We need a two-pole fuse switch disconnector for people who build machine control cabinets: a switch with a fuse in each pole, worked by a handle on the cabinet door. Their electricians want one device that cuts the supply, locks off, and lets them change a fuse with both its ends dead. Expect about 30,000 a year. It's a mid-priced product: it has to be sound, but buyers do compare prices.

It carries 63 A continuously at 690 V AC, breaks 504 A, stands a 12 kV impulse, and survives an 80 kA fault with its fuses in. It takes BS 88-2 links with offset tags: M5 bolts at 73 mm centres, bodies up to 22 mm across, 92 mm over the tags. Cables are copper, 2.5 to 25 mm², and the supply may come in at either end. It goes on an earthed back plate with M5 screws. The outside of the door is 140 mm in front of that plate, and doors never hang quite true. Keep the body inside 95 mm wide, 145 high and 120 deep, and everything under 1.2 kg. Terminals must be IP20, and the door must stay IP65 with the handle on. A quarter turn works it, with 5 Nm at most, for 20,000 operations, and a slow or hesitant hand must not burn the contacts.

While it's on, nobody gets the door open or reaches the fuses, though an electrician with a tool may override the door. Off, it takes up to three padlocks with 5 to 8 mm shackles, and they keep the door shut too. If the contacts have welded, it must refuse to be locked off. We're an ordinary switchgear firm: our own moulding, press and assembly shops and a toolroom, plus regular suppliers for forgings, castings, extrusions, machined and sintered parts, springs, rubber, plating and fasteners.

**Design reasoning**

**Where the fuse goes**

The fuse link sets the size. If I put it above the switch, the height is 92 mm over the tags, about 49 mm over the moving contacts and 29 mm for two terminals: 170 mm against a limit of 145. So the fuse lies in front of the switch. The body is then 100 mm high over the fuse covers, 115 over the terminals and 130 over the feet.

For depth, the rotor axis is 33 mm in front of the back plate, the fuse pads are 36 mm forward of that axis, and the cover ends at 75. That makes 108 mm. The drive needs 36 mm of its own; stacked in depth it would make 144, so it goes beside the poles. Each pole takes a 22.5 mm fuse bay and a wall thinned to 1 mm beside the fuse, a pitch of 23.5. Two poles and the drive make 83 mm, or 84.7 over the stack screws' heads.

**Breaking both ends**

Both fuse ends must be dead with the supply at either terminal, so each pole needs a break on each side of the fuse. A hinged knife would need a braid or a sliding joint at its pivot. I prefer a loose bridge that breaks at two places and has no permanent joint. Two bridges sit in one moulded drum, which gives four breaks in series per pole. A 45 degree turn leaves about 8 mm of air from each blade to its knife. Two steel plates at each break draw in and cool the arc, though they take up part of that gap. Gas leaves by flues at top and bottom.

Each bridge is a pair of copper blades, 1.52 x 6 mm: 18.2 mm² together, or 3.5 A/mm² at 63 A. Their embossed points stand 1.5 mm apart and close on a knife 1.9 mm thick, so each blade is pushed out 0.2 mm against a leaf spring. Ramps of 12 degrees on the knife's edges let the blades climb on. The fixed strips have 17 mm² or more, except for the short ground ends of the knives.

At the terminals, an M8 screw bears on the copper tail and draws a steel cage forward, which clamps the cable behind the tail. The screw never chews the strands. The tunnel closes from 7.2 mm to 0.2, which covers stranded cable from 2.5 to 25 mm².

**Taking the hand out of the switching**

The shaft comes forward and the rotors lie across the cabinet. A link could turn that corner, but it needs ball joints and its ratio varies. A pair of bevel sectors, module 2.4 on a ten-tooth circle, passes the quarter turn one to one.

Driving the rotor directly would let a slow hand hold an arc, so springs must do the last part. A crank squeezes two opposed springs over a dead centre. One spring would need twice the force and would put all of it on the crank's journal. At about 21 N/mm, each spring gives 105 N at the ends of travel (5.0 mm squeezed) and 232 N at dead centre (11.0 mm). The holding torque is 2 x 105 N x 13.1 mm = 2.8 Nm. The peak comes about 30 degrees from dead centre: 2 x 170 N x 10.4 mm = 3.5 Nm.

The hub drives the crank through a key with 25 degrees of free play each way, centred by a light spring. The handle is therefore at 70 degrees when the crank reaches dead centre at 45. Once the springs overcome the contacts' friction, the crank runs home by itself, up to 20 degrees ahead of the hand and inside the free play. A dog with about 45 degrees of lost motion keeps the contacts still while the springs charge. Stops in the case take what is left of the springs' 2 J (2 x 168 N x 6.05 mm).

The same play answers the welding case. With the rotor stuck on, the crank stops at 45 degrees and the handle 25 degrees further back, 20 short of off. The locking plunger, 21.5 mm from the axis, is then 7.5 mm from its hole.

**A door that seals, lets go and locks**

The shaft is 6 mm square bar, cut to the door's distance. Its point finds a funnel in the handle's coupling, and its cross pin finds a flared slot. The bore is 3 mm deeper than the shaft needs.

While the switch is on, the cross pin lies behind a latch plate in the bezel; a tool through a sealed side hole frees it. Crank pins also push two slides, whose teeth bolt both legs of each fuse cover. At off, a red lever tips 40 degrees out of the grip and uncovers three 8.3 mm holes. Its nose drives the plunger into the bezel, and a sealed pin with a cone then moves the latch behind the cross pin.

O-rings seal the coupling, its screws and the lock pin. A 1.5 mm foam gasket is squeezed to 1 mm by collars that seat on the door.

**Making and building it**

At 30,000 a year moulds and progressive dies pay. Housings, case and rotors are flame-retardant glass-filled polyamide, with walls mostly about 2 mm, 0.6 degrees of draft and rooms open to one side. The fuse covers are polycarbonate with a welded clear window. Contacts are stamped copper, silvered; arc plates, feet and spring rods are stamped steel. Crank, hub, bevel wheel and coupling are zinc die castings, since cast teeth and keys need no cutting. Cages are sintered, and the plain pins are cold headed. Fuse links, standard screws and nuts, spring pins, grooved pins and O-rings are bought.

Blades and leaf springs drop into each drum, and a lid is welded on. Each pole is loaded from one side and closed by its side wall. The poles go onto the drive's case, their rotors joined by splines with one wide tooth, and two M4 x 60 screws clamp the stack. Driver, crank with springs, hub and bevel wheel follow, then the lid and the pinned feet. Fuses and covers go in from the front, and the shaft and door handle last.

**Against the brief**

- Size: met, 84.7 x 130 x 108 mm.
- Mass: met on an estimate of about 1.0 kg, still to be weighed.
- Dead fuse ends: met, with two open gaps at each end of the fuse when off.
- Fuse links: met for bodies to 22 mm, in the 22.5 mm bay, with M5 nuts at 73 mm centres and at least 92.2 mm between the cover's legs for 92 over the tags. The largest body the standard allows, 27 mm, does not fit; that is the price of the narrow pitch.
- Cables: met for stranded cable, with a 7.2 mm mouth. Missed for flexible cable, which goes in only up to 16 mm². The mouth, cage and shroud must grow to take 25 mm² flexible before release. That takes a mouth of about 8.4 mm and 2.4 mm more depth: 1.2 for the cable and 1.2 for the cage's longer travel. The cage has only 0.3 mm to spare behind it, at 14.3 mm from the earthed feet where 12 kV asks for 14, and 0.2 mm in front. Where the depth comes from, and how the wider mouth still keeps a finger off live metal, has to be worked out.
- Mounting: met, four forks 5.5 mm wide for M5.
- Door distance: met with a 112 mm shaft. Tolerance of a crooked door is to be tested.
- Quarter turn: met, 90 degrees from off to on, with the handle's own stops 3 degrees beyond each end.
- Torque: to be tested. The springs ask for 3.5 Nm, which leaves 1.5 Nm for friction.
- Slow hand: to be tested. The free play lets the springs outrun the hand, but just past dead centre they turn the crank only weakly, while the contacts still grip. At the end of travel they give 2.8 Nm against an estimated 1.8 Nm on the contact ramps. The angle at which the springs overcome the grip is still to be worked out. If it doesn't come before the blades part from the knives, the drive springs, the contact force or the dog's lost motion must change.
- 63 A continuous: to be tested. Losses are about 23 W with the fuses.
- 504 A, 80 kA and 12 kV: to be tested.
- IP20 and IP65: to be tested.
- 20,000 operations: to be tested, and my main worry. The drive springs reach about 1,200 MPa and have little fatigue margin. The driver's dog, the splines and the bevel teeth are also near their fatigue strength. Before release their lives have to be worked out, the springs' for a swing from about 550 to 1,200 MPa at every quarter turn. Whatever falls short needs a heavier section or, for the springs, a lower stress.
- Door and fuse access while on: missed for the fuses. Door and covers are both latched, with the tool override for the door. A pull on the door ends at the one M4 set screw that holds the shaft in the hub, so its strength is to be tested. A cover left off does not stop the switch from closing. That would bare live fuse ends, so before release the drive must be changed to refuse to close until both covers are in. The slides cannot do it: the crank's pins reach them only at 75 of its 90 degrees, past dead centre, when the blades already overlap the knives with about 0.3 mm of air left. A sprung block at each cover, which stops the crank short of dead centre and bears a forced handle, has to be worked out. The model does not yet have this change, nor the larger mouth, cage and shroud for flexible cable.
- Padlocks: three 8 mm shackles fit. Whether a single 5 mm one holds the door as well is to be tested.
- Welded contacts: met by the geometry, the handle stops 20 degrees short, less a few degrees of play. Its strength against a forced handle is to be tested.
- Price: not costed. Parts, assembly time and tools have to be priced at 30,000 a year and set against rival switches.

design.py (build123d, millimetres) builds the pieces and their assembly, and ends with product, the parts list, where each made piece names the folder of its shop programs. Its other words: bodies: what moves as one, the first standing still; joins: how the copies of a body hold; joints: a tree, each at 0 in the pose drawn; stops: copies that meet at the end of a range; loops: pins that close a linkage; couples: gears, screws, belts and cables; followers: pushed along until they touch; springs: their two ends; order: each copy with the way it comes from, and how far; show: about six seconds of the product at work; stands: false if it is held, hung or bolted down; mounted: what a wall, door or bench holds; along: threaded on before the wire is fixed; window: a spring in windows of both bodies; pushed: stays until it is moved on; bends: pressed aside as the other moves; limbs: a latch, tab or flap that bends as part of its piece; yearly: how many are made in a year; spec: the ratings, loads, sizes and flows of such a product; tools: tool points with their payload. Part 1 of 3:

FILE: design.py
"""Two-pole 63 A fuse switch disconnector with a padlockable door handle, drawn switched off."""
from functools import cache
from math import acos, atan2, cos, degrees, hypot, pi, radians, sin, sqrt, tan

from build123d import *


# Body pieces have X forward from the rotor axis, Y up and Z along that axis. Pieces on the shaft have Z forward.
CUT = Mode.SUBTRACT
DRAFT, WALL, PLAY = 0.6, 2, 0.2
CORNER, ROOT = WALL / 2, WALL / 4  # inside radii between walls and at ribs
SHUT_OFF, GATE_ROOM = 3, 0.6  # lean of a window's edges, and room for a gate's vestige
AXIS_DEPTH, AXIS_HEIGHT = 33, 65
PITCH, HALF_HEIGHT, FRONT = 23.5, 50, 75
POLE = PITCH - WALL
POLE_FRONT, POLE_TOP, SHELF = 38, 46.2, 43
JOURNAL_R = 13
STACK_X, STACK_Y, STACK_HOLE_R, STACK_LENGTH, STACK_THREAD = 11.4, 35.7, 2.25, 60, 12
SLEEVE_R, SLEEVE_BORE_R, SPIGOT, HEAD_SINK, NUT_SEAT = 4.7, 3.55, 12, 0.8, 7.5
PEGS, PEG_R, BLIND = [(-17.5, 42), (17.5, -42)], 1.2, 1.2
FOOT_PIN, FOOT_PIN_R, FOOT_PIN_LENGTH = (-25.5, 40), 2, 10
FOOT_WIDTH, FOOT_DEPTH, FOOT_START, FOOT_BEND = 12.5, 12, 34, 0.8
FORK_SLOT, FORK_Y = 5.5, 59  # ISO 273 clearance for M5
STEEL, COPPER, COPPER_BEND = 1.52, 1.9, 1.6
WALL_FRONT, RIM_BACK, RIM_STEP = 69.5, 67, 35
REAR_PORT, FRONT_PORT, PORT_SIZE = (-28, 19), (25.5, 2.5), (3, 2)
TONGUE, TONGUE_DEPTH = 1.3, 6.5

# Contacts, arc plates and terminals
KNIFE_Z, KNIFE_WIDTH, KNIFE_R, KNIFE_FLAT, LEAD_IN, LEAD_IN_END = 8.5, 10, 23, 4.4, 12, 23.2
FUSE_KNIFE, TERMINAL_KNIFE = 45, 135
BLADE, BLADE_WIDTH, BLADE_ARC, BLADE_TIP, BLADE_PEG = 1.52, 6, 14, 21.5, 1.3
DIMPLES, DIMPLE_R, DIMPLE = [(BLADE_TIP, 0), (0, BLADE_TIP)], 1, 0.55
BLADE_PEGS, BLADE_PEG_R = [(BLADE_ARC + 1.5, 0), (0, BLADE_ARC + 1.5), (4.1, 4.1)], 0.8
LEAF, LEAF_X, LEAF_WIDTH, LEAF_SPAN, LEAF_CROWN, LEAF_RISE, LEAF_OVERBEND = 0.46, 10.5, 5, 18, 4, 1.2, 3
LEAF_TAB = 3.2
POCKET = BLADE_PEG + BLADE + LEAF_RISE + LEAF
ROTOR_R, ROTOR_HALF, ROTOR_TURN = 17, 6.3, 45
BRIDGE_ANGLES = (90 + ROTOR_TURN, 270 + ROTOR_TURN)  # on, one bridge joins the upper contacts and one the lower
SPLINE_ROOT, SPLINE_TIP, SPLINE_WIDTH, MASTER_WIDTH, SPLINE_LENGTH = 8.5, 10.3, 3.4, 4.8, 4
DOWEL_R, DOWEL_LENGTH, BARRIER, BARRIER_ANGLE = 4.15, 5, 1.5, 20
TAIL_X, TAIL_WIDTH, STRIP_R, STRIP_ANGLE = 5.3, 9.5, 29.7, 125
MOUTH, TUNNEL_TOP = 7.2, 53.5  # passes IEC 60947-1 gauge B7: 25 mm2 stranded, 16 mm2 flexible
CAGE_BACK, CAGE_FRONT, CAGE_TOP, CAGE_WIDTH, CAGE_WALL, CAGE_ROOT, CAGE_TRAVEL = -6.7, 14.3, 56, 10, 2, 0.7, MOUTH - PLAY
CAGE_NUT, TERMINAL_SCREW, TERMINAL_PITCH = TAIL_X + COPPER + 0.1, 12, 1.25
PAD_X, PAD_START, PAD_END, PAD_SETBACK, ARM_Y = 36, 28, 44.5, 6, 21
FUSE_Y, FUSE_R, TAG, CLINCH_R = 73 / 2, 11, 1.2, 3.2  # BS 88-2 size A3: M5 at 73 centres
BAY = 22.5  # takes A3 links up to 22.2 across and 92 over the tags
ARC_PLATE, ARC_IN, ARC_OUT, ARC_NOTCH, ARC_TILT = 0.91, -2, 7.5, (4.4, 4), 35  # from the path of the blades' tips
ARC_ANGLES = [knife + past for knife in range(FUSE_KNIFE, 360, 90) for past in (20, 29)]
FLUE_BACK, FLUE_FRONT, FLUE_TOP, FLUE_EXIT = -19, -13.5, 44, 8

# Terminal shroud and fuse cover
SHROUD_BACK, SHROUD_FRONT, SHROUD_TOP, SHROUD_WIDTH, SHROUD_KEY, SHROUD_RIDGE, TERMINAL_Y = -10, 23, 57.5, 17, 1.5, -3.5, 50.5
WINDOW_WIDTH, WINDOW_HEIGHT, WINDOW_FLANGE = 19, 26, 31
PROBE_Y, PROBE_R, BAND_Y, BAND_HEIGHT = 22, 2.5, 32.4, 7.5
TROUGH_END, VENTS, VENT_SIZE, SEAL_X, SEAL_R = 60, (49, 53, 57), (12, 2), 71.3, 0.8
LEDGES, LEDGE_Y, KEY_HOLE_R = [(-8.4, -4.5), (2, 21.4)], 47.5, 2.9
RAIL_START, RAIL_Y, RAIL = 30, 48.6, 2.1
CATCH_X, CATCH_Y, CATCH_WIDTH, CATCH_HEIGHT, CATCH_BEND = 55.5, 38, 4.5, 1.2, 5.5

# Mechanism
CASE, CASE_FRONT, NOSE_R, NOSE_END, SHAFT = 18, 39, 8.5, 51, 6  # shaft: EN 10278 square bar
SHAFT_X = 2 * PITCH + CASE
SET_SCREW_Z = 46.5
# Snap action and cover interlock
TURN, MODULE, TEETH, PRESSURE_ANGLE, FIRST_TOOTH, GEAR_BACK = 90, 2.4, 10, 25, -9, 14
FREE_PLAY = 25
HUB_R, HUB_BORE_R, HUB_JOINT, DRUM_R, KEY_ANGLE, KEY_LENGTH = 10, 6.3, 32.7, 15.6, 50, 7
CENTRING_R, CENTRING_ANGLE, HORN_R, SQUARE = 9.1, 225, 13.3, SHAFT + 0.15
ARM_BACK, ARM_FRONT, CRANK_R, EYE_R, PIVOT_Y, PIVOT_R, PIVOT_END = 17, 21.6, 14.5, 4, 38.5, 2.2, 32.5
PIN_R, PIN_HEAD_R, KEEPER_R, KEEPER_LENGTH = 2, 2.75, 1, 12
ROD_X, ROD_WIDTH, ROD_SHOULDER, PIVOT_SEAT = ARM_FRONT + PLAY + STEEL / 2, 6, 4.2, 2.3
PIVOT_BACK = GEAR_BACK + 2 * PLAY - ROD_X
THROW = CRANK_R * sin(radians(TURN / 2))
ROD_SPAN, ROD_LEAN = hypot(THROW, PIVOT_Y - THROW), degrees(atan2(THROW, PIVOT_Y - THROW))
ROD_STROKE = ROD_SPAN - PIVOT_Y + CRANK_R
SPINDLE_R, PILOT_R, DOG_R, DOG_ANGLE, DOG_BACK = 6.9, 5.9, 20, 45, 9
DOG_ROOM_R, DOG_WALL, DOG_WALL_HEIGHT, DOG_RIB_R, DOG_RIB, DOG_COLLAR_R, DOG_COLLAR_ANGLE = 21.5, 3, 10, 17.5, 24, 15.5, 110
CASE_SCREWS, CASE_SCREW_GRIP, LID_SPIGOT = [(34.5, 22), (34.5, -22), (-28.5, 23), (-28.5, -23)], 3, (2.8, 1.5)
SLIDE_X, SLIDE, SLIDE_Y, SLIDE_TRAVEL, SLIDE_TOOTH, TOOTH_WIDTH = 26.5, 3, 43.7, 3, 2, 4
REBATE, REBATE_Y = 1, 44.8
TOOTH_X = {side: SLIDE_X + (SLIDE + side * REBATE) / 2 for side in (1, -1)}  # the lower slide lies turned over

# Handle
DOOR, BEZEL_R, BEZEL_TOP_R, BEZEL_HEIGHT = 141, 33.5, 30, 15
GRIP_BASE, GRIP_TOP, GRIP_R, GRIP_TOP_R, GRIP_WIDTH, GRIP_END, GRIP_WALL = 15.3, 45, 29, 20, 38, 42, 2.5
LEVER_NOSE, LEVER_END, LEVER_WIDTH, LEVER_PIN, FLUTES = -24.8, 37, 16.4, (-16, 35), (-6.5, 1, 8.5)
WING, LEVER_PIN_R, LEVER_BORE_R, POINTER = 4, 1.5, 1.46, (-21.9, 37.5)
RELEASE_ANGLE, RELEASE, RELEASE_R = 13, (-7.5, 7), 1.4
# Inside of the handle
LEVER_BASE, LEVER_LIFT, CHANNEL_Z, WELL_Z, WELL_END = 28.6, 40, 33, 24, -12
LIP_Z, LIP_R = LEVER_BASE - 0.3, 7
SHACKLES, SHACKLE_R, HASP, HASP_RIM = [(5 + 9.5 * n, 36 - 5.3 * n) for n in range(3)], 4.15, 5, 3  # three shackles of 5 to 8 mm
PLUNGER_X, PLUNGER_R, PLUNGER_HEAD_R, PLUNGER_HEAD, PLUNGER_SEAT, PLUNGER_TOP = -21.5, 2, 3, 2.5, 17.5, LEVER_BASE - 0.05
CAM_TIP, CAM_RIM, CAM_TOP, CAM_R, CAM_TIP_R, PIN_GLAND, PIN_GLAND_R = 3.2, 7, 7.9, 4.2, 0.5, (12.4, 13.8), 2.75 / 2
PIN_TOP = GRIP_BASE - GATE_ROOM  # the lock pin's gated end lies sunk in the bezel, clear of the plunger
BARREL_R, FLANGE_R, COUPLING_Z, COUPLING_FLOOR, SEAL_Z, GLAND = 14, 17, 4, 11.3, 6.2, 3.5
RING_LEAD = 1.2  # ISO 3601-2: lead-in of 18 degrees
RING_FLARE = RING_LEAD * tan(radians(18))
GUIDE_R, GUIDE_WALL, PIN_SLOT, FLARE, DOOR_SLACK = 4.3, 1.2, 3.8, (2.3, 3), 3
GRIP_SCREWS, GRIP_BOSS_R, GRIP_BOSS_Z, SCREW_GLAND = [(9.2, 0), (-9.2, 0)], 3.5, 13.3, 0.8
STOP_ANGLE, STOP_R, STOP_WIDTH, OVERTRAVEL = 143, 20, 4, 3
RELEASE_SEAT, RELEASE_SEAL, TOOL_HOLE_R = -28.3, (3.1, 1.5), 1
DOOR_SCREWS, DOOR_SHEET, GASKET, COLLAR, COLLAR_R = [(0, 25), (0, -25)], 1.5, 1.5, 1, 3.2
CROSS_PIN_Z, CROSS_PIN, SHAFT_END, SHAFT_LENGTH, POINT, POINT_R = 9, 16, 19.5, 112, 6, 0.8
LATCH, LATCH_WIDTH, LATCH_BACK, LATCH_FRONT, LATCH_TAB, LATCH_TRAVEL = 1.8, 26, -16, 13, -26, 3.8
LATCH_EDGE, LATCH_RAMP, LOBE_X, LOBE_Y = 5.3, (8.5, 10.5, -2.7), -2, 4.6
LATCH_NECK, LATCH_SEAT, PLATE_R = 17.5, 27.5, BEZEL_R - 2.2

# Coil springs: wire, outside diameter, active coils, free length, fitted length
DRIVE_SPRING = (1.8, 11, 6.5, 28.5, ROD_SPAN - ROD_SHOULDER - PIVOT_SEAT)
CENTRING_SPRING = (0.8, 5.6, 10, 22, 16)
PLUNGER_SPRING = (0.5, 5.6, 4, 10.5, PLUNGER_TOP - PLUNGER_HEAD - PLUNGER_SEAT)
LATCH_SPRING = (0.55, 4.5, 7, 13, LATCH_SEAT - LATCH_NECK)


def level(z):
    return Plane.XY.offset(z)


def span(x0, x1, y0, y1, mode=Mode.ADD):
    Polygon((x0, y0), (x1, y0), (x1, y1), (x0, y1), align=None, mode=mode)


def paired(points):
    """The points, followed by their mirror images in the X axis."""
    return [*points, *((x, -y) for x, y in reversed(points))]


def discs(places, radius, mode=Mode.ADD):
    with Locations(*places):
        Circle(radius, mode=mode)


def contour(*points):
    """A polygon; a point's third number is the radius of that corner."""
    Polygon(*[point[:2] for point in points], align=None)
    for x, y, radius in (point for point in points if len(point) == 3):
        fillet(vertices().sort_by_distance((x, y))[0], radius)


def drafted(amount, mode=Mode.ADD, angle=DRAFT, radius=0):
    """Extrudes the pending sketch along Z, narrowing by the mould's draft; a radius rounds its far end."""
    solids = []
    for prism in extrude(amount=amount, mode=Mode.PRIVATE).solids():
        faces = prism.faces().sort_by(Axis.Z, reverse=amount < 0)
        prism = prism.draft(faces[1:-1], Plane(faces[0].center(), z_dir=(0, 0, amount)), angle)
        end = prism.faces().sort_by(Axis.Z, reverse=amount < 0)[-1]
        solids.append(prism.fillet(radius, end.edges()) if radius else prism)
    add(solids, mode=mode)


def turned(*points, mode=Mode.ADD):
    with BuildSketch(Plane.XZ) as section:
        contour(*points)
    revolve(section.sketch, Axis.Z, mode=mode)


def bent(points, thickness, radius):
    """The edge view of a strip along a centre line, with bends of that inside radius."""
    with BuildSketch() as view:
        with BuildLine():
            FilletPolyline(*points, radius=radius + thickness / 2)
        trace(line_width=thickness)
    return view.sketch


def polar(radius, angle):
    return radius * cos(radians(angle)), radius * sin(radians(angle))


def sector(radius, middle, angle):
    with BuildSketch() as pie:
        Circle(radius)
        Polygon((0, 0), *(polar(2 * radius, middle + n * angle / 2) for n in (-1, 0, 1)), align=None, mode=Mode.INTERSECT)
    return pie.sketch


def on_strip(aside, x):
    """The point at that X of a line beside the terminal's slanting conductor."""
    return x, (STRIP_R + aside - x * cos(radians(STRIP_ANGLE))) / sin(radians(STRIP_ANGLE))


SLEEVES = paired([(-STACK_X, STACK_Y), (STACK_X, STACK_Y)])
STACK_SCREWS, STACK_NUTS = SLEEVES[::2], SLEEVES[::-2]
ARC_PLACES = [Rot(Z=angle) * Pos(X=BLADE_TIP) * Rot(Z=ARC_TILT) for angle in ARC_ANGLES]


@cache
def housing_body():
    with BuildPart() as body:
        with BuildSketch(level(POLE)):
            back = STEEL - AXIS_DEPTH
            Polygon(*paired([(-AXIS_DEPTH, FOOT_START - PLAY), (back, FOOT_START - PLAY), (back, HALF_HEIGHT + 1),
                             (SHROUD_BACK - 3 * PLAY, HALF_HEIGHT + 1), (SHROUD_BACK - 3 * PLAY, POLE_TOP),
                             (POLE_FRONT, POLE_TOP)]), align=None)
            for side, x in TOOTH_X.items():  # lipped grooves guide the interlock slides
                span(SLIDE_X - PLAY, SLIDE_X + SLIDE + PLAY, side * (SLIDE_Y - PLAY), side * (REBATE_Y + 0.1), CUT)
                with Locations((x, side * POLE_TOP)):
                    Rectangle(SLIDE - REBATE + 2 * PLAY, SLIDE, mode=CUT)
        drafted(-POLE)
    return body.part


def housing_windows():
    """Openings for the shrouds, the fuse's tags and the blind flue mouths, which widen toward the side wall."""
    with BuildPart() as windows:  # their edges lean where the mould's halves shut on each other
        for floor, *sides in ((WALL, SHROUD_BACK - PLAY, SHROUD_FRONT + PLAY, SHELF + 1, POLE_TOP),
                              (2 * WALL, PAD_X - PLAY, POLE_FRONT, PAD_START - PLAY, POLE_TOP),
                              (FLUE_EXIT + WALL, FLUE_BACK + 3.4, FLUE_FRONT - 0.5, HALF_HEIGHT - 2, HALF_HEIGHT + 1)):
            with BuildSketch(level(floor)):
                span(*sides)
                mirror(about=Plane.XZ)
            drafted(POLE - floor, angle=-SHUT_OFF)
    return windows.part


def flue_exits():
    with BuildPart() as exits:
        with BuildSketch():
            span(FLUE_BACK + 0.3, FLUE_FRONT - 0.3, FLUE_TOP - 0.8, HALF_HEIGHT - 1)
            span(FLUE_BACK + 2.6, FLUE_FRONT - 0.3, FLUE_TOP, AXIS_HEIGHT)
            mirror(about=Plane.XZ)
        drafted(FLUE_EXIT, angle=SHUT_OFF)
    return exits.part


def tongue_plan():
    with BuildSketch() as plan:
        back, flue = WALL + PLAY - AXIS_DEPTH, FLUE_BACK + PLAY
        contour((back, 0), (back + TONGUE, 0), (back + TONGUE, 30.8 - TONGUE, CORNER), (flue + TONGUE, 30.8 - TONGUE, CORNER),
                (flue + TONGUE, 40), (flue, 40), (flue, 30.8, 0.7), (back, 30.8, TONGUE))
        mirror(about=Plane.XZ)
    return plan.sketch


def make_pole_housing():
    with BuildPart() as housing:
        add(housing_body())
        back, pad, under = WALL - AXIS_DEPTH, PAD_X - COPPER - PLAY, SHELF - WALL
        tail, slot, bend = TAIL_X + COPPER + PLAY, COPPER / 2 + PLAY, CORNER + 0.3
        front, rib, near, far = PAD_X + PLAY, PAD_START + 0.5, STACK_X - SLEEVE_R, STACK_X + SLEEVE_R
        with BuildSketch(level(POLE)) as room:  # contact chamber with its gas flues
            contour((back, 0), (back, 31, bend), (FLUE_BACK, 31, 0.5), (FLUE_BACK, FLUE_TOP), (FLUE_FRONT, FLUE_TOP),
                    (FLUE_FRONT, STACK_Y + SLEEVE_R, bend), (-far, STACK_Y + 2, SLEEVE_R), (-far, STACK_Y - 2, SLEEVE_R),
                    (*on_strip(-slot - TONGUE, -9.5), 0.5), (*on_strip(-slot - TONGUE, 4), bend), (STACK_X - 2, STACK_Y - SLEEVE_R, 4),
                    (far, STACK_Y - SLEEVE_R, SLEEVE_R), (far, under, bend), (front, under), (front, rib + WALL),
                    (20, rib + WALL, 0.5), (20, rib, 0.5), (front, rib), (front, 0))
            contour((-near, under, bend), on_strip(0, -near), (TAIL_X, under))
            mirror(about=Plane.XZ)
            with PolarLocations(ROTOR_R, 2, BARRIER_ANGLE):  # barriers between the upper and the lower contacts
                Rectangle(POLE_FRONT, BARRIER, align=(Align.MIN, Align.CENTER), mode=CUT)
            fillet(room.vertices().filter_by(lambda v: 10 < abs(v.Y) < 20), bend)
        drafted(WALL - POLE, CUT, radius=CORNER)
        with BuildSketch(level(POLE)):  # flat seats for the rotor, the conductors and the shrouds' flanges
            Circle(ROTOR_R + 0.6)
            contour(on_strip(slot, -15), on_strip(slot, TAIL_X - 2.2), (TAIL_X - PLAY, under + 1.5), (TAIL_X - PLAY, SHELF),
                    (tail, SHELF), on_strip(-slot, tail), on_strip(-slot, -15))
            span(pad, front, PAD_START - 2 * PLAY, PAD_END + PLAY)
            span(SHROUD_BACK - SHROUD_KEY - PLAY, SHROUD_FRONT + SHROUD_KEY + PLAY, SHELF - PLAY, SHELF + SHROUD_KEY + PLAY)
            mirror(about=Plane.XZ)
        drafted(WALL - POLE, CUT)
        with BuildSketch(level(POLE)):  # room for the side wall's tongue, and for its root and those of the spigots
            span(back, back + TONGUE + 2 * PLAY, -ARM_Y, 0)
        drafted(-TONGUE_DEPTH - PLAY, CUT)
        with BuildSketch(level(POLE)):
            offset(tongue_plan(), ROOT + 0.1)
            discs(SLEEVES, SLEEVE_BORE_R + ROOT - 0.1)
        drafted(-ROOT, CUT, 45)
        add(housing_windows(), mode=CUT)
        with BuildSketch(level(POLE)):  # pockets for the shrouds' gates
            span(SHROUD_BACK - SHROUD_KEY - GATE_ROOM - 0.1, SHROUD_BACK, SHELF - PLAY, SHELF + SHROUD_KEY + PLAY)
            mirror(about=Plane.XZ)
        drafted(PITCH / 2 - WALL - POLE, CUT)
        # The flues open on the side away from the earthed feet; on the near side their mouths are blind
        add(flue_exits(), mode=CUT)
        with BuildSketch(level(POLE)):
            span(FLUE_BACK + 0.3, FLUE_FRONT - 0.3, FLUE_TOP + WALL, HALF_HEIGHT - 1)
            mirror(about=Plane.XZ)
        drafted(FLUE_EXIT + WALL - POLE, CUT)
        with BuildSketch(level(POLE)):
            discs(SLEEVES, SLEEVE_BORE_R)
            with Locations(*paired([(FOOT_PIN[0], 46.3)])):
                RectangleRounded(8.6, 5.4, bend)
            with Locations(*paired([(FOOT_PIN[0], 34.7)])):
                RectangleRounded(8.6, 3.4, bend)
        drafted(WALL - POLE, CUT, radius=CORNER)
        with BuildSketch(level(WALL)):  # combs that hold the arc plates
            for end, side, mode in ((1, 1.2, Mode.ADD), (0.1, 0.05, CUT)):
                with Locations(*ARC_PLACES):
                    span(ARC_IN - end, ARC_OUT + end, -ARC_PLATE / 2 - side, ARC_PLATE / 2 + side, mode)
        extrude(amount=KNIFE_Z - ARC_NOTCH[1] - WALL)
        with BuildSketch():
            Circle(JOURNAL_R + PLAY)
            discs(STACK_SCREWS, STACK_HOLE_R)
        extrude(amount=WALL, mode=CUT)
        with BuildSketch(level(POLE)):
            discs(paired([FOOT_PIN]), FOOT_PIN_R)
        extrude(amount=STEEL - FOOT_PIN_LENGTH, mode=CUT)
        with BuildSketch():
            discs(paired([FOOT_PIN]), FOOT_PIN_R + 0.3)
        drafted(POLE + STEEL - FOOT_PIN_LENGTH, CUT)
        with BuildSketch(level(POLE)):  # room for the feet's bends
            span(-AXIS_DEPTH, STEEL + 0.6 - AXIS_DEPTH, FOOT_START - PLAY, AXIS_HEIGHT)
            mirror(about=Plane.XZ)
        extrude(amount=-0.6, mode=CUT)
        with BuildSketch():  # pegs that locate the next pole
            discs(PEGS, PEG_R - 0.1)
        extrude(amount=PLAY - BLIND)
        with BuildSketch(level(POLE)):  # lugs for accessories
            with Locations(*paired([(-17.5, HALF_HEIGHT), (-12.1, HALF_HEIGHT)])):
                Rectangle(2.4, 1.6)
        extrude(amount=WALL - PLAY)
    return housing.part


def chamber_wall(start):
    """The outline of a wall of the fuse chamber, forward of start."""
    return [(start, HALF_HEIGHT), (RIM_BACK - 0.3, HALF_HEIGHT), (RIM_BACK - 0.3, RIM_STEP + 3), (WALL_FRONT, RIM_STEP)]


def make_side_wall():
    with BuildPart() as wall:
        with BuildSketch() as outline:
            edge = FOOT_DEPTH - AXIS_DEPTH + PLAY
            rail = [(RAIL_START, RAIL_Y + 0.8), (RAIL_START + 2, HALF_HEIGHT)]
            Polygon(*paired([(-AXIS_DEPTH, FOOT_START - PLAY), (edge, FOOT_START - PLAY), (edge, POLE_TOP), (24, POLE_TOP),
                             (24, SLIDE_Y - PLAY), (RAIL_START, SLIDE_Y - PLAY), rail[0], *chamber_wall(rail[1][0])]), align=None)
            fillet(outline.vertices().filter_by(lambda v: abs(v.X - edge) < 0.1), 2)
            discs([(WALL_FRONT - 3.5, 0)], 1, CUT)
        extrude(amount=WALL)
        with BuildSketch(level(WALL)):  # screw seats and knock-outs
            discs(STACK_SCREWS, 4.5)
            with Locations(*paired([(27.25, 40)])):
                Rectangle(9.5, 9)
            with Locations(*paired([(27.25, 41)])):
                Rectangle(7.5, 9, mode=CUT)
        extrude(amount=-HEAD_SINK, mode=CUT)
        with BuildSketch(level(WALL)):  # ports and peg holes are blind, so that no creepage path leads through them
            discs(PEGS, PEG_R)
            with Locations(*paired([REAR_PORT, FRONT_PORT])):
                Rectangle(*PORT_SIZE)
        extrude(amount=-BLIND, mode=CUT)
        with BuildSketch():  # room for the fuse's body
            span(POLE_FRONT + 0.5, FRONT, -PAD_START - 2.5, PAD_START + 2.5)
        extrude(amount=BAY - POLE, mode=CUT)
        with BuildSketch():  # rails over the fuse cover's legs
            Polygon((RAIL_START, RAIL_Y), *rail, (TROUGH_END - 0.5, HALF_HEIGHT), (TROUGH_END - 0.5, RAIL_Y), align=None)
            mirror(about=Plane.XZ)
        extrude(amount=RAIL, dir=(0, 0, -1))
        with BuildSketch(Plane.XZ.offset(CATCH_Y), Plane.XZ.offset(-CATCH_Y)):  # ridges for its catches
            with Locations((CATCH_X, -CATCH_HEIGHT / 2)):
                Trapezoid(3.9, CATCH_HEIGHT, 40, rotation=180)
        extrude(amount=CATCH_WIDTH / 2, both=True)
        with BuildSketch():  # ribs close the gaps beside the terminal shrouds
            span(LEDGES[0][0], LEDGES[1][1], SHELF + SHROUD_KEY + PLAY, POLE_TOP)
            mirror(about=Plane.XZ)
        extrude(amount=(PITCH + SHROUD_WIDTH) / 2 + 0.15 - POLE)
        # Rotor bearing, and spigots that insulate the four sleeves
        collar = POLE - KNIFE_Z - ROTOR_HALF - PLAY
        for places, outer, inner, length in (([(0, 0)], JOURNAL_R + WALL, JOURNAL_R + PLAY, collar),
                                             (STACK_SCREWS, SLEEVE_BORE_R - 0.1, STACK_HOLE_R, SPIGOT),
                                             (SLEEVES[1::2], SLEEVE_BORE_R - 0.1, SLEEVE_BORE_R - 1, SPIGOT)):
            with BuildSketch():
                discs(places, outer)
            drafted(-length)
            with BuildSketch(level(WALL)):
                discs(places, inner)
            drafted(-length - WALL, CUT)
        with Locations(*[(*at, WALL) for at in SLEEVES[1::2]]):
            Cone(0, SLEEVE_BORE_R + PLAY, SLEEVE_BORE_R, align=(Align.CENTER, Align.CENTER, Align.MAX), mode=CUT)
        with BuildSketch():  # a tongue behind the seam keeps live parts 14 mm from feet and back plate
            add(tongue_plan())
        drafted(-TONGUE_DEPTH)
        inside = wall.faces().filter_by_position(Axis.Z, -0.1, 0.1).sort_by(SortBy.AREA)[-1]
        fillet(inside.inner_wires().edges().filter_by(lambda e: e.center().X < PAD_X), ROOT)
    return wall.part


def spline(play):
    """Eight teeth; one is wider, so that a pole couples in one position only."""
    Circle(SPLINE_ROOT + play)
    for count, width in ((8, SPLINE_WIDTH), (1, MASTER_WIDTH)):
        with PolarLocations(SPLINE_TIP / 2 + 2, count):
            Rectangle(SPLINE_TIP - 4 + 2 * play, width + 2 * play)


def blade_outline(width):
    """A quarter ring with legs along X and Y."""
    with BuildSketch() as outline:
        add(bent([(BLADE_TIP, 0), (0, 0), (0, BLADE_TIP)], width, BLADE_ARC - width / 2))
        discs([(BLADE_TIP, 0), (0, BLADE_TIP)], width / 2)
    return outline.sketch


ROTOR_CORES = [polar(10.8, angle + 90) for angle in BRIDGE_ANGLES]


def leaf_studs(side):
    with BuildPart() as studs:  # they keep the leaf springs' tabs in their notches
        with BuildSketch(level(side * POCKET)):
            discs([polar(LEAF_X - LEAF_WIDTH / 2 - 1.4, angle) for angle in BRIDGE_ANGLES], 1.3)
        drafted(-side * LEAF_RISE, angle=20)
    return studs.part


def make_rotor_socket():
    with BuildPart() as rotor:
        with BuildSketch(level(POCKET)):
            Circle(ROTOR_R)
        drafted(ROTOR_HALF - POCKET)
        length = PITCH - KNIFE_Z - ROTOR_HALF
        with BuildSketch(level(ROTOR_HALF)):
            Circle(JOURNAL_R)
        drafted(length)
        with BuildSketch(level(ROTOR_HALF + length)):
            spline(0.08)
        drafted(-length, CUT)
        with BuildSketch(level(POCKET)):  # hollow dowels carry the torque, and a tongue parts the two bridges
            discs(ROTOR_CORES, DOWEL_R)
            Rectangle(BARRIER, ROTOR_R, rotation=BRIDGE_ANGLES[0])
            discs(ROTOR_CORES, DOWEL_R - TONGUE, CUT)
        drafted(-DOWEL_LENGTH)
        add(leaf_studs(1))
    return rotor.part


def make_rotor_plug():
    """A drum whose pockets take both blades and both leaf springs of each bridge."""
    with BuildPart() as rotor:
        for height in (2 * POCKET, POCKET - ROTOR_HALF):
            with BuildSketch(level(-POCKET)):
                Circle(ROTOR_R)
            drafted(height)
        with BuildSketch(level(POCKET)):
            with PolarLocations(0, 2, BRIDGE_ANGLES[0] - 45):
                add(blade_outline(BLADE_WIDTH + 2 * PLAY))
            with PolarLocations(LEAF_X, 2, BRIDGE_ANGLES[0]):
                Rectangle(LEAF_WIDTH + 2 * PLAY, LEAF_SPAN + 2 * PLAY)
                with Locations((LEAF_WIDTH / 2, 0)):
                    Rectangle(LEAF_TAB + 2 * PLAY, LEAF_TAB + 2 * PLAY)
            discs(ROTOR_CORES, DOWEL_R + 0.05)
            Rectangle(BARRIER + 0.3, ROTOR_R, rotation=BRIDGE_ANGLES[0])
            discs([polar(14.3, angle + 90 + aside) for angle in BRIDGE_ANGLES for aside in (23, -23)], 1.1)
        drafted(-2 * POCKET, CUT)
        add(leaf_studs(-1))
        with BuildSketch(level(-ROTOR_HALF)):
            Circle(JOURNAL_R)
        drafted(ROTOR_HALF - KNIFE_Z)
        with BuildSketch(level(-KNIFE_Z)):
            spline(0)
        drafted(-SPLINE_LENGTH)
        with BuildSketch(level(-KNIFE_Z - SPLINE_LENGTH)):
            Circle(SPLINE_ROOT - WALL)
        drafted(KNIFE_Z + SPLINE_LENGTH - ROTOR_HALF, CUT)
    return rotor.part


EMBOSSES = [(BLADE_PEGS, BLADE_PEG_R, BLADE_PEG), (DIMPLES, DIMPLE_R, DIMPLE)]


def make_blade():
    with BuildPart() as blade:
        with BuildSketch():
            add(blade_outline(BLADE_WIDTH))
        extrude(amount=BLADE)
        # Embossed pegs keep a pair of blades wider apart than a knife, which meets only their contact points
        for places, radius, height in EMBOSSES:
            for z, mode in ((BLADE, Mode.ADD), (0, CUT)):
                with Locations(*[(*at, z + height / 2) for at in places]):
                    Cone(radius + height, radius, height, mode=mode)
    return blade.part


def make_contact_spring():
    with BuildPart() as leaf:
        with BuildSketch(Plane.YZ):
            foot, crown = LEAF / 2, LEAF / 2 + LEAF_RISE
            add(bent([(-LEAF_SPAN / 2, foot), (-LEAF_CROWN / 2, crown), (LEAF_CROWN / 2, crown), (LEAF_SPAN / 2, foot)], LEAF, 3))
        extrude(amount=LEAF_WIDTH, both=True)
        with BuildSketch(level(-1)):
            Rectangle(LEAF_WIDTH, 2 * LEAF_SPAN)
            with Locations((LEAF_WIDTH / 2, 0)):  # a tab locates it in the rotor
                Rectangle(LEAF_TAB, LEAF_TAB)
        extrude(amount=POCKET, mode=Mode.INTERSECT)
    return leaf.part


NECK_Z = KNIFE_Z + COPPER / 2 + COPPER_BEND
WIDE_FROM, WIDE_TO = WALL + 0.1, POLE - 0.1


def knife(line):
    """A fixed contact's knife along a centre line that ends along X, and the bend up into its conductor."""
    with BuildPart() as part:
        with BuildSketch(level(KNIFE_Z - COPPER / 2)):
            add(Wire.make_polygon(line, close=False).offset_2d(KNIFE_WIDTH / 2))
            make_face()
        extrude(amount=COPPER)
        with BuildSketch(Plane((0, 0, KNIFE_Z), x_dir=(0, 0, 1), z_dir=(*line[0], 0))):  # ramps that spread the blades
            run = KNIFE_WIDTH / 2 + 1 - KNIFE_FLAT / 2
            with Locations((COPPER / 2, KNIFE_FLAT / 2)):
                Polygon((0, 0), (1, run), (-run * tan(radians(LEAD_IN)), run), align=None)
            mirror(about=Plane.XZ)
            mirror(about=Plane.YZ)
        extrude(amount=LEAD_IN_END, mode=CUT)
        x, y = line[-1]
        start = x - COPPER / 2 - COPPER_BEND
        split(bisect_by=Plane.YZ.offset(start), keep=Keep.BOTTOM)
        with BuildSketch(Plane.YZ.offset(start)):
            with Locations((y, KNIFE_Z)):
                Rectangle(KNIFE_WIDTH, COPPER)
        revolve(axis=Axis((start, 0, NECK_Z), (0, -1, 0)), revolution_arc=90)
    return part.part


@cache
def make_upper_terminal():
    with BuildPart() as contact:
        middle, tip = TAIL_X + COPPER / 2, polar(KNIFE_R, TERMINAL_KNIFE - STRIP_ANGLE)
        end = Vector(STRIP_R, tip[1] + KNIFE_WIDTH / 2).rotate(Axis.Z, STRIP_ANGLE)
        with BuildSketch(level(WIDE_FROM)):
            add(bent([end, on_strip(0, middle), (middle, TUNNEL_TOP)], COPPER, COPPER_BEND))
        extrude(amount=WIDE_TO - WIDE_FROM)
        # Reliefs beside the knife's bend and under the stack screw's head, and the shoulders of the tail
        for z, side, start, stop in ((NECK_Z, -1, -CAGE_TOP, 3), (POLE - WALL, 1, 6.5, CAGE_TOP),
                                     ((PITCH + TAIL_WIDTH) / 2, 1, 11.5, CAGE_TOP), ((PITCH - TAIL_WIDTH) / 2, -1, 24.5, CAGE_TOP)):
            with BuildSketch(level(z).rotated((0, 0, STRIP_ANGLE - 90))):
                span(start, stop, 0, CAGE_TOP)
            extrude(amount=side * POLE, mode=CUT)
        add(knife([tip, (STRIP_R, tip[1])]), rotation=(0, 0, STRIP_ANGLE))
    return contact.part


def make_lower_terminal():
    return make_upper_terminal().mirror(Plane.XZ)


@cache
def make_upper_fuse_contact():
    with BuildPart() as contact:
        with BuildSketch(Plane.YZ.offset(PAD_X)) as pad:
            # The pad's edge falls away from the seam under the side wall
            Polygon((PAD_START, WIDE_FROM), (PAD_END, WIDE_FROM), (PAD_END, WIDE_TO - PAD_SETBACK), (PAD_START, WIDE_TO), align=None)
            span(ARM_Y - KNIFE_WIDTH / 2, PAD_START, NECK_Z, WIDE_TO)
            fillet(pad.vertices().filter_by(lambda v: v.X > ARM_Y), 1)
            discs([(FUSE_Y, BAY / 2)], CLINCH_R, CUT)
        extrude(amount=-COPPER)
        add(knife([polar(KNIFE_R, FUSE_KNIFE), (ARM_Y, ARM_Y), (PAD_X - COPPER / 2, ARM_Y)]))
    return contact.part


def make_lower_fuse_contact():
    return make_upper_fuse_contact().mirror(Plane.XZ)


def make_arc_plate():
    with BuildPart() as plate:
        with BuildSketch() as outline:
            Polygon((ARC_IN, WALL), (ARC_OUT, WALL), (ARC_OUT, WIDE_TO - 5), (ARC_OUT - 4, WIDE_TO), (ARC_IN, WIDE_TO), align=None)
            span(ARC_IN, ARC_NOTCH[0], KNIFE_Z - ARC_NOTCH[1], KNIFE_Z + ARC_NOTCH[1], CUT)
            fillet(outline.vertices(), 0.6)
        extrude(amount=ARC_PLATE / 2, both=True)
    return plate.part


def cage_section():
    with BuildSketch() as tunnel:
        floor, side = TAIL_X - MOUTH, CAGE_WIDTH / 2
        contour((floor, -side, CAGE_ROOT), (CAGE_NUT, -side, 0.35), (CAGE_NUT, side, 0.35), (floor, side, CAGE_ROOT))
    with BuildSketch() as section:
        span(CAGE_BACK, CAGE_FRONT, -CAGE_WIDTH / 2 - CAGE_WALL, CAGE_WIDTH / 2 + CAGE_WALL)
        fillet(section.vertices(), 1.5)
        add(tunnel.sketch, mode=CUT)
    return section.face()


def make_terminal_cage():
    """A rising clamp: the screw bears on the terminal's tail, and draws cage and conductor against its far side."""
    with BuildPart() as cage:
        with BuildSketch(level(SHELF)):
            add(cage_section())
        extrude(amount=CAGE_TOP - SHELF)
        with BuildSketch(level(TUNNEL_TOP)):  # out of a finger's reach under the cable mouth
            span(CAGE_BACK, CAGE_NUT, -CAGE_WIDTH, CAGE_WIDTH)
        extrude(amount=CAGE_TOP - TUNNEL_TOP, mode=CUT)
        with BuildSketch(Plane.YZ.offset(CAGE_FRONT)):
            discs([(0, TERMINAL_Y)], 4)
        extrude(amount=CAGE_NUT - CAGE_FRONT, mode=CUT)
    return cage.part


@cache
def shroud_body():
    with BuildPart() as body:
        with BuildSketch(level(SHELF)) as outline:
            span(SHROUD_BACK, SHROUD_FRONT, -SHROUD_WIDTH / 2, SHROUD_WIDTH / 2)
            fillet(outline.vertices(), 1.5)
        drafted(SHROUD_TOP - SHELF)
        with BuildSketch(Plane.XZ):
            Polygon((SHROUD_BACK, 53), (SHROUD_RIDGE, SHROUD_TOP), (SHROUD_BACK, SHROUD_TOP), align=None)
        extrude(amount=PITCH, both=True, mode=CUT)
    return body.part


def make_terminal_shroud():
    with BuildPart() as shroud:
        add(shroud_body())
        half = (WIDE_TO - WIDE_FROM) / 2
        with BuildSketch(level(SHELF)):  # a flange slides into the housing, and laps under the side wall's rib
            span(SHROUD_BACK - SHROUD_KEY, SHROUD_FRONT + SHROUD_KEY, -half, half)
        extrude(amount=SHROUD_KEY)
        with BuildSketch(level(LEDGE_Y)):
            for start, end in LEDGES:
                span(start, end, 0.1 - PITCH / 2, PITCH / 2 - 0.1)
        extrude(amount=3)
        with BuildSketch(level(LEDGE_Y)):  # raised front end of the long ledge
            span(LEDGES[1][1] - WALL, LEDGES[1][1], 0.1 - PITCH / 2, PITCH / 2 - 0.1)
        extrude(amount=3.8)
        side = CAGE_WIDTH / 2 + CAGE_WALL + PLAY + 0.1
        for back, top in ((SHROUD_BACK + 1.6, 52), (CAGE_BACK - PLAY - 0.1, TUNNEL_TOP + PLAY), (TAIL_X - MOUTH, CAGE_TOP + 0.1)):
            with BuildSketch(level(SHELF)) as room:  # the cage's room steps down under the sloping back
                span(back, SHROUD_FRONT - 1.5, -side, side)
                fillet(room.vertices(), 1)
            drafted(top - SHELF, CUT)
        mouth = (TAIL_X - MOUTH / 2, 0)
        for radius, mode in ((MOUTH / 2 + 1.2, Mode.ADD), (MOUTH / 2, CUT)):
            with BuildSketch(level(SHROUD_TOP)):
                discs([mouth], radius)
            drafted(TUNNEL_TOP + PLAY - SHROUD_TOP, mode)
        with Locations((*mouth, SHROUD_TOP)):
            Cone(MOUTH / 2 - 0.2, MOUTH / 2 + 1.8, 2, mode=CUT)
        with BuildSketch(Plane.YZ.offset(SHROUD_FRONT)):
            discs([(0, TERMINAL_Y)], KEY_HOLE_R)
        extrude(amount=-WALL, mode=CUT)
    return shroud.part


COVER_HALF = PITCH / 2 - PLAY
LEG_EDGE = WALL + PLAY - PITCH / 2


@cache
def cover_body():
    with BuildPart() as body:
        with BuildSketch(level(RIM_BACK)):
            Rectangle(2 * COVER_HALF, 2 * HALF_HEIGHT)
        drafted(FRONT - RIM_BACK)
        fillet(body.edges().group_by(Axis.Z)[-1], 0.5)
    return body.part


def leg_openings(side):
    """Vents, and the bayonet slot for an interlock slide's tooth."""
    with BuildSketch(Plane.XZ.offset(-side * (POLE_TOP - 1))) as openings:
        with Locations(*[(0, x) for x in VENTS]):
            SlotOverall(*VENT_SIZE)
        width = TOOTH_WIDTH + 4 * PLAY
        with Locations((-side * SLIDE_TRAVEL / 2, 0)):
            span(-width / 2, width / 2, SHROUD_FRONT, TOOTH_X[side])
        with Locations((0, TOOTH_X[side])):
            Rectangle(width + SLIDE_TRAVEL, SLIDE + PLAY)
    return openings.sketch


def catch_windows():
    with BuildSketch(Plane.YZ.offset(LEG_EDGE + WALL)) as windows:
        with Locations((CATCH_Y, CATCH_X), (-CATCH_Y, CATCH_X)):
            Rectangle(CATCH_WIDTH + 0.8, 3.3)
    return windows.sketch


def make_fuse_cover():
    with BuildPart() as cover:
        add(cover_body())
        with BuildSketch(level(RIM_BACK)):
            RectangleRounded(2 * -LEG_EDGE, 2 * (POLE_TOP - 0.1), CORNER + 0.3)
        drafted(FRONT - WALL - RIM_BACK, CUT, radius=CORNER)
        with BuildSketch(level(RIM_BACK)):  # flat seat for the window's flange
            Rectangle(2 * -LEG_EDGE, WINDOW_FLANGE + 1)
        drafted(FRONT - WALL - RIM_BACK, CUT)
        with BuildSketch(Plane.YZ):
            Polygon((-RIM_STEP - 3.2, RIM_BACK), (RIM_STEP + 3.2, RIM_BACK), (RIM_STEP + 0.5, WALL_FRONT), (-RIM_STEP - 0.5, WALL_FRONT), align=None)
        extrude(amount=PITCH, both=True, mode=CUT)
        with BuildSketch(level(RIM_BACK)):
            span(LEG_EDGE, COVER_HALF, POLE_TOP - 0.1, HALF_HEIGHT)
            mirror(about=Plane.XZ)
        drafted(SHROUD_FRONT + PLAY - RIM_BACK)
        with BuildSketch(level(SHROUD_FRONT)):  # troughs in the legs
            span(-PITCH, 8.5, HALF_HEIGHT - WALL, HALF_HEIGHT + 1)
            mirror(about=Plane.XZ)
        drafted(TROUGH_END - SHROUD_FRONT, CUT)
        with BuildSketch(Plane.YZ):
            Polygon((48.1, SHROUD_FRONT), (HALF_HEIGHT, SHROUD_FRONT), (HALF_HEIGHT, 38), align=None)
            mirror(about=Plane.YZ)
        extrude(amount=PITCH, both=True, mode=CUT)
        for side in (1, -1):
            extrude(leg_openings(side), 6, dir=(0, side, 0), mode=CUT)
        with BuildSketch(level(FRONT - WALL)):  # two catches snap over the side wall's ridges
            span(LEG_EDGE - 0.1, LEG_EDGE + 1.6, CATCH_Y - CATCH_WIDTH, CATCH_Y + CATCH_WIDTH)
            mirror(about=Plane.XZ)
        drafted(CATCH_X - 4 - FRONT + WALL)
        extrude(catch_windows(), PITCH, dir=(-1, 0, 0), mode=CUT)
        with BuildSketch(level(FRONT)):  # label seats
            with Locations(*paired([(0, BAND_Y)])):
                Rectangle(PITCH, BAND_HEIGHT)
        extrude(amount=-0.6, mode=CUT)
        with BuildSketch(level(FRONT)):  # barred probe holes, window and slots for the labels' tongues
            with Locations(*paired([(0, PROBE_Y)])):
                Circle(PROBE_R)
                Rectangle(1.2, 2 * PROBE_R, mode=CUT)
            Rectangle(WINDOW_WIDTH - PLAY, WINDOW_HEIGHT)
            with Locations((0, 0.5 - BAND_HEIGHT / 2)), GridLocations(15, 2 * BAND_Y, 2, 2):
                Rectangle(3, 1)
        extrude(amount=-WALL - ROOT, mode=CUT)
        with BuildSketch(Plane.YZ):  # hole for a sealing wire
            discs([(0, SEAL_X)], SEAL_R)
        extrude(amount=-PITCH, mode=CUT)
    return cover.part


def make_window():
    with BuildPart() as window:
        with BuildSketch():
            Rectangle(WINDOW_WIDTH - 2 * PLAY, WINDOW_HEIGHT - PLAY)
        extrude(amount=WALL - PLAY)
        with BuildSketch():  # welding flange
            Rectangle(WINDOW_WIDTH - 2 * PLAY, WINDOW_FLANGE)
        extrude(amount=-1.1)
    return window.part


@cache
def make_foot():
    with BuildPart() as foot:
        with BuildSketch(level(FOOT_START)):
            add(bent([(FOOT_WIDTH, -STEEL / 2), (STEEL / 2, -STEEL / 2), (STEEL / 2, -FOOT_DEPTH)], STEEL, FOOT_BEND))
        extrude(amount=HALF_HEIGHT + 1 - FOOT_START)
        fillet(foot.edges().filter_by(Axis.X).group_by(Axis.Y)[0], 2)
        with BuildSketch(Plane.XZ) as fork:
            span(0, FOOT_WIDTH, HALF_HEIGHT + 2.6, AXIS_HEIGHT)
            with Locations((FOOT_WIDTH / 2, AXIS_HEIGHT)):
                SlotCenterToCenter(2 * (AXIS_HEIGHT - FORK_Y), FORK_SLOT, rotation=90, mode=CUT)
            fillet(fork.vertices().group_by(Axis.Y)[-1], 1.6)
            span(STEEL + FOOT_BEND + 0.8, FOOT_WIDTH, HALF_HEIGHT, HALF_HEIGHT + 3)  # bend relief
        extrude(amount=STEEL)
        with BuildSketch(Plane.YZ):
            discs([(-AXIS_DEPTH - FOOT_PIN[0], FOOT_PIN[1])], FOOT_PIN_R)
        extrude(amount=STEEL, mode=CUT)
    return foot.part


def make_opposite_foot():
    return make_foot().mirror(Plane.XY)


STACK_HEAD = [(2, 0), (4.2, 0), (4.2, 1.2), (3.8, 2), (2.8, 2.5), (0, 2.5)]
RECESS = [Vector(x, y).rotate(Axis.Z, angle) for angle in range(0, 360, 90) for x, y in ((2, -0.5), (2, 0.5), (0.6, 0.6))]
RECESS_DEPTH = 1.6


def make_stack_screw():
    with BuildPart() as screw:  # M4, longer than standard pan head screws
        turned((0, -STACK_LENGTH), (2, -STACK_LENGTH), *STACK_HEAD)
        with BuildSketch(level(STACK_HEAD[-1][1])):
            Polygon(*RECESS, align=None)
        extrude(amount=-RECESS_DEPTH, mode=CUT)
    return screw.part


@cache
def case_body():
    with BuildPart() as body:
        with BuildSketch(level(CASE)) as outline:
            back = STEEL - AXIS_DEPTH
            Polygon(*paired([(-AXIS_DEPTH, FOOT_START - PLAY), (back, FOOT_START - PLAY), (back, HALF_HEIGHT), (CASE_FRONT, HALF_HEIGHT)]), align=None)
            fillet(outline.vertices().group_by(Axis.X)[-1], 2)
        drafted(-CASE)
    return body.part


@cache
def case_half():
    """What the two halves of the mechanism case share; they part on the shaft's axis."""
    with BuildPart() as half:
        add(case_body())
        with BuildSketch(level(CASE)) as rooms:  # bearing rib, pivot posts and bosses
            top, back = HALF_HEIGHT - WALL, WALL - AXIS_DEPTH
            Polygon(*paired([(back, 29.5), (back + STEEL, 32), (back + STEEL, top), (GEAR_BACK + 0.4, top)]), align=None)
            span(ARM_BACK - PLAY, CASE_FRONT - WALL, -top, top)
            discs(CASE_SCREWS, 4.3, CUT)
            fillet(rooms.vertices(), CORNER + 0.3)
            with Locations(*paired([(PIVOT_END - 0.5, PIVOT_Y)])):
                RectangleRounded(4, 8, 0.8, mode=CUT)
        drafted(WALL - CASE, CUT, radius=CORNER)
        with BuildSketch(level(WALL)):  # flat seat for the driver's flange or the bevel wheel
            Circle(JOURNAL_R + 1.15)
        extrude(amount=CORNER, mode=CUT)
        with BuildSketch(level(WALL)):  # stops for the crank's arms
            span(ARM_BACK - 1, ARM_FRONT, THROW - 3, THROW + 3)
            mirror(about=Plane.XZ)
        extrude(amount=CASE - WALL - THROW - EYE_R - 0.07)
        with BuildSketch(level(CASE)):  # lugs for an auxiliary switch
            with Locations(*paired([(28, HALF_HEIGHT)])):
                Rectangle(4, 3)
        extrude(amount=-WALL)
        with BuildSketch(level(CASE)):  # low boss round the hub
            Polygon((CASE_FRONT - 1, 5), (CASE_FRONT + 1, 5), (CASE_FRONT + PLAY, 15), (CASE_FRONT - 1, 15), align=None)
        revolve(axis=Axis((0, 0, CASE), (-1, 0, 0)), revolution_arc=180)
        for start, end, radius, places in ((GEAR_BACK, ARM_BACK, HUB_R + 0.15, [0]), (PIVOT_END, NOSE_END, NOSE_R + 0.15, [0]),
                                           (GEAR_BACK + PLAY, PIVOT_END + PLAY, PIVOT_R + 0.1, [PIVOT_Y, -PIVOT_Y])):
            with BuildSketch(Plane.YZ.offset(start)):
                discs([(y, CASE) for y in places], radius)
            extrude(amount=end - start, mode=CUT)
    return half.part


WALL_FACE = Plane((CASE_FRONT - WALL, 0, WALL)).rotated((0, DRAFT, 0))


def dog_stops():
    """A wall round the path of the driver's dog; its ends stop the dog, and ribs back them."""
    middle, swing = 180 + ROTOR_TURN / 2, DOG_ANGLE + ROTOR_TURN
    path = sector(DOG_ROOM_R, middle, swing)
    with BuildPart() as stops:
        with BuildSketch(level(WALL)) as plan:
            offset(path, DOG_WALL)
            add(path, mode=CUT)
            fillet(plan.vertices().filter_by(lambda v: abs(hypot(v.X, v.Y) - DOG_ROOM_R) < 0.1), CORNER + 0.3)
            Circle(DOG_RIB_R, mode=CUT)
            for side in (1, -1):
                with PolarLocations(DOG_RIB_R, 1, middle + side * swing / 2), Locations((0, side * DOG_RIB / 2)):
                    Rectangle(DOG_WALL, DOG_RIB)
        drafted(DOG_WALL_HEIGHT)
        with BuildSketch():
            Circle(HALF_HEIGHT)
        extrude(amount=WALL)
        fillet(stops.faces().filter_by(Plane.XY).sort_by(Axis.Z)[1].inner_wires().edges(), CORNER)
        split(bisect_by=level(WALL))
        with BuildSketch(level(WALL)):  # the floor stays flat under the dog and its collar
            add(sector(DOG_R + 0.3, middle, swing))
            Circle(DOG_COLLAR_R + 2 * PLAY)
        drafted(WALL, CUT, -DRAFT)
    return stops.part


def make_mechanism_case():
    """The half next to the poles. It lies turned over, with its Y downward."""
    with BuildPart() as case:
        add(case_half())
        with BuildSketch():  # closes the second fuse chamber
            Polygon(*paired([(CASE_FRONT - 1, 47), (CASE_FRONT + 1, 47), *chamber_wall(CASE_FRONT + 1)]), align=None)
        add(extrude(amount=WALL, mode=Mode.PRIVATE).split(WALL_FACE, Keep.BOTTOM))
        with BuildSketch(level(WALL)):  # pockets for the stack nuts
            discs(STACK_NUTS, 5.7)
        drafted(NUT_SEAT + 1)
        with BuildSketch(level(CASE)):
            with Locations(*STACK_NUTS):
                RegularPolygon(3.75, 6, major_radius=False, rotation=30)
        drafted(NUT_SEAT - CASE, CUT)
        with BuildSketch(level(NUT_SEAT)):
            discs(STACK_NUTS, STACK_HOLE_R + 0.1)
        drafted(-NUT_SEAT, CUT)
        add(dog_stops())
        with BuildSketch():
            Circle(JOURNAL_R + PLAY)
            span(SLIDE_X - PLAY, SLIDE_X + SLIDE + PLAY, SLIDE_Y - PLAY, POLE_TOP + 1)
            mirror(about=Plane.XZ)
        extrude(amount=WALL, mode=CUT)
        with BuildSketch():
            discs([(x, -y) for x, y in PEGS], PEG_R)
        extrude(amount=BLIND, mode=CUT)
        with BuildSketch(level(CASE)):  # ways in for the interlock's teeth
            span(SLIDE_X - 2 * PLAY, SLIDE_X + SLIDE + 2 * PLAY, POLE_TOP, POLE_TOP + SLIDE_TOOTH + 2 * PLAY)
            mirror(about=Plane.XZ)
        drafted(-CASE, CUT)
        with BuildSketch(level(CASE)):
            discs(CASE_SCREWS, LID_SPIGOT[0] + 0.05)
        extrude(amount=-LID_SPIGOT[1] - PLAY, mode=CUT)
        with BuildSketch(level(CASE)):
            discs(CASE_SCREWS, 1.15)
        extrude(amount=-11.5, mode=CUT)
        with BuildSketch():
            discs(CASE_SCREWS, 2.9)
        drafted(5, CUT)
    return case.part

def make_mechanism_lid():
    with BuildPart() as lid:
        add(case_half())
        edge = FOOT_DEPTH - AXIS_DEPTH + PLAY
        with BuildSketch(level(WALL)):
            span(2.5 - AXIS_DEPTH, edge + WALL, FOOT_START - WALL, HALF_HEIGHT - 1)
            mirror(about=Plane.XZ)
        extrude(amount=STEEL)
        with BuildSketch(level(WALL)):
            discs(paired([FOOT_PIN]), 4.8)
        drafted(CASE - WALL)
        with BuildSketch():  # seats for the feet
            span(-AXIS_DEPTH, edge, FOOT_START - PLAY, HALF_HEIGHT)
            mirror(about=Plane.XZ)
        extrude(amount=STEEL, mode=CUT)
        with BuildSketch():
            span(-AXIS_DEPTH, STEEL + FOOT_BEND - AXIS_DEPTH, FOOT_START - PLAY, HALF_HEIGHT)
            mirror(about=Plane.XZ)
        extrude(amount=STEEL + FOOT_BEND, mode=CUT)
        with BuildSketch():
            discs(CASE_SCREWS, 3)
        drafted(CASE - CASE_SCREW_GRIP, CUT)
        with BuildSketch(level(CASE)):  # spigots locate the lid
            discs(CASE_SCREWS, LID_SPIGOT[0])
        drafted(LID_SPIGOT[1], angle=5)
        with BuildSketch(level(CASE + LID_SPIGOT[1])):
            discs(CASE_SCREWS, 1.65)
        drafted(-CASE, CUT)
        with BuildSketch(level(CASE)):
            discs(paired([FOOT_PIN]), FOOT_PIN_R + 0.3)
        drafted(FOOT_PIN_LENGTH - CASE, CUT)
        with BuildSketch():
            Circle(NOSE_R + 0.15)
            discs(paired([FOOT_PIN]), FOOT_PIN_R)
        extrude(amount=CASE, mode=CUT)
    return lid.part


def bevel_gear(count, first):
    """Sector of a mitre gear with stub teeth on its back cone; the apex is at the origin."""
    pitch_r, addendum, dedendum, backlash, toe = MODULE * TEETH / 2, 0.85 * MODULE, 1.1 * MODULE, 0.1 * MODULE, 0.7
    cone, pressure = pitch_r * sqrt(2), radians(PRESSURE_ANGLE)
    base = cone * cos(pressure)

    def flank(r):
        roll = acos(base / r)
        angle = (pi * MODULE / 2 - backlash / 2) / 2 / cone + tan(pressure) - pressure - tan(roll) + roll
        return r * cos(angle) - cone, r * sin(angle)

    curve = [flank(r) for r in (base, cone, cone + addendum)]
    root = (-dedendum - 1, curve[0][1])
    with BuildSketch(Plane((pitch_r, 0, pitch_r), x_dir=(1, 0, -1), z_dir=(1, 0, 1))) as section:
        with BuildLine():
            Polyline((root[0], 0), root, curve[0])
            ThreePointArc(*curve)
            Line(curve[2], (curve[2][0], 0))
            mirror(about=Plane.XZ)
        make_face()
    tooth = Solid.make_loft([section.sketch.face().outer_wire().scale(f, about=(0, 0, 0)) for f in (0.5, 1.4)], ruled=True)
    slope, toe_z = tan(pi / 4 - atan2(dedendum, cone)), toe * (pitch_r + dedendum / sqrt(2))
    with BuildPart() as gear:
        with PolarLocations(0, count, first, count * 360 / TEETH):
            add(tooth)
        turned((0, 1), (slope, 1), (HUB_R, HUB_R / slope), (HUB_R, GEAR_BACK + 1), (0, GEAR_BACK + 1))
        turned((0, toe_z), (slope * toe_z - 0.3, toe_z), (slope * toe_z + 2.7, toe_z - 3), (pitch_r + 0.8, toe_z - 3),
               (pitch_r + 1, GEAR_BACK), (0, GEAR_BACK), mode=Mode.INTERSECT)
    return gear.part


CRANK_ANGLE, HUB_SHOULDER = 90 + TURN / 2, CASE_FRONT - WALL - PLAY
CRANK_PINS = [polar(CRANK_R, CRANK_ANGLE), polar(-CRANK_R, CRANK_ANGLE)]


def spring_window():
    """Half of the centring spring's window lies in the crank, and half in the hub."""
    with BuildSketch() as window:
        with Locations(Rot(Z=CENTRING_ANGLE)):
            span(3, DRUM_R, -CENTRING_SPRING[4] / 2, CENTRING_SPRING[4] / 2)
        Circle(DRUM_R - 1.2, mode=Mode.INTERSECT)
    return window.sketch
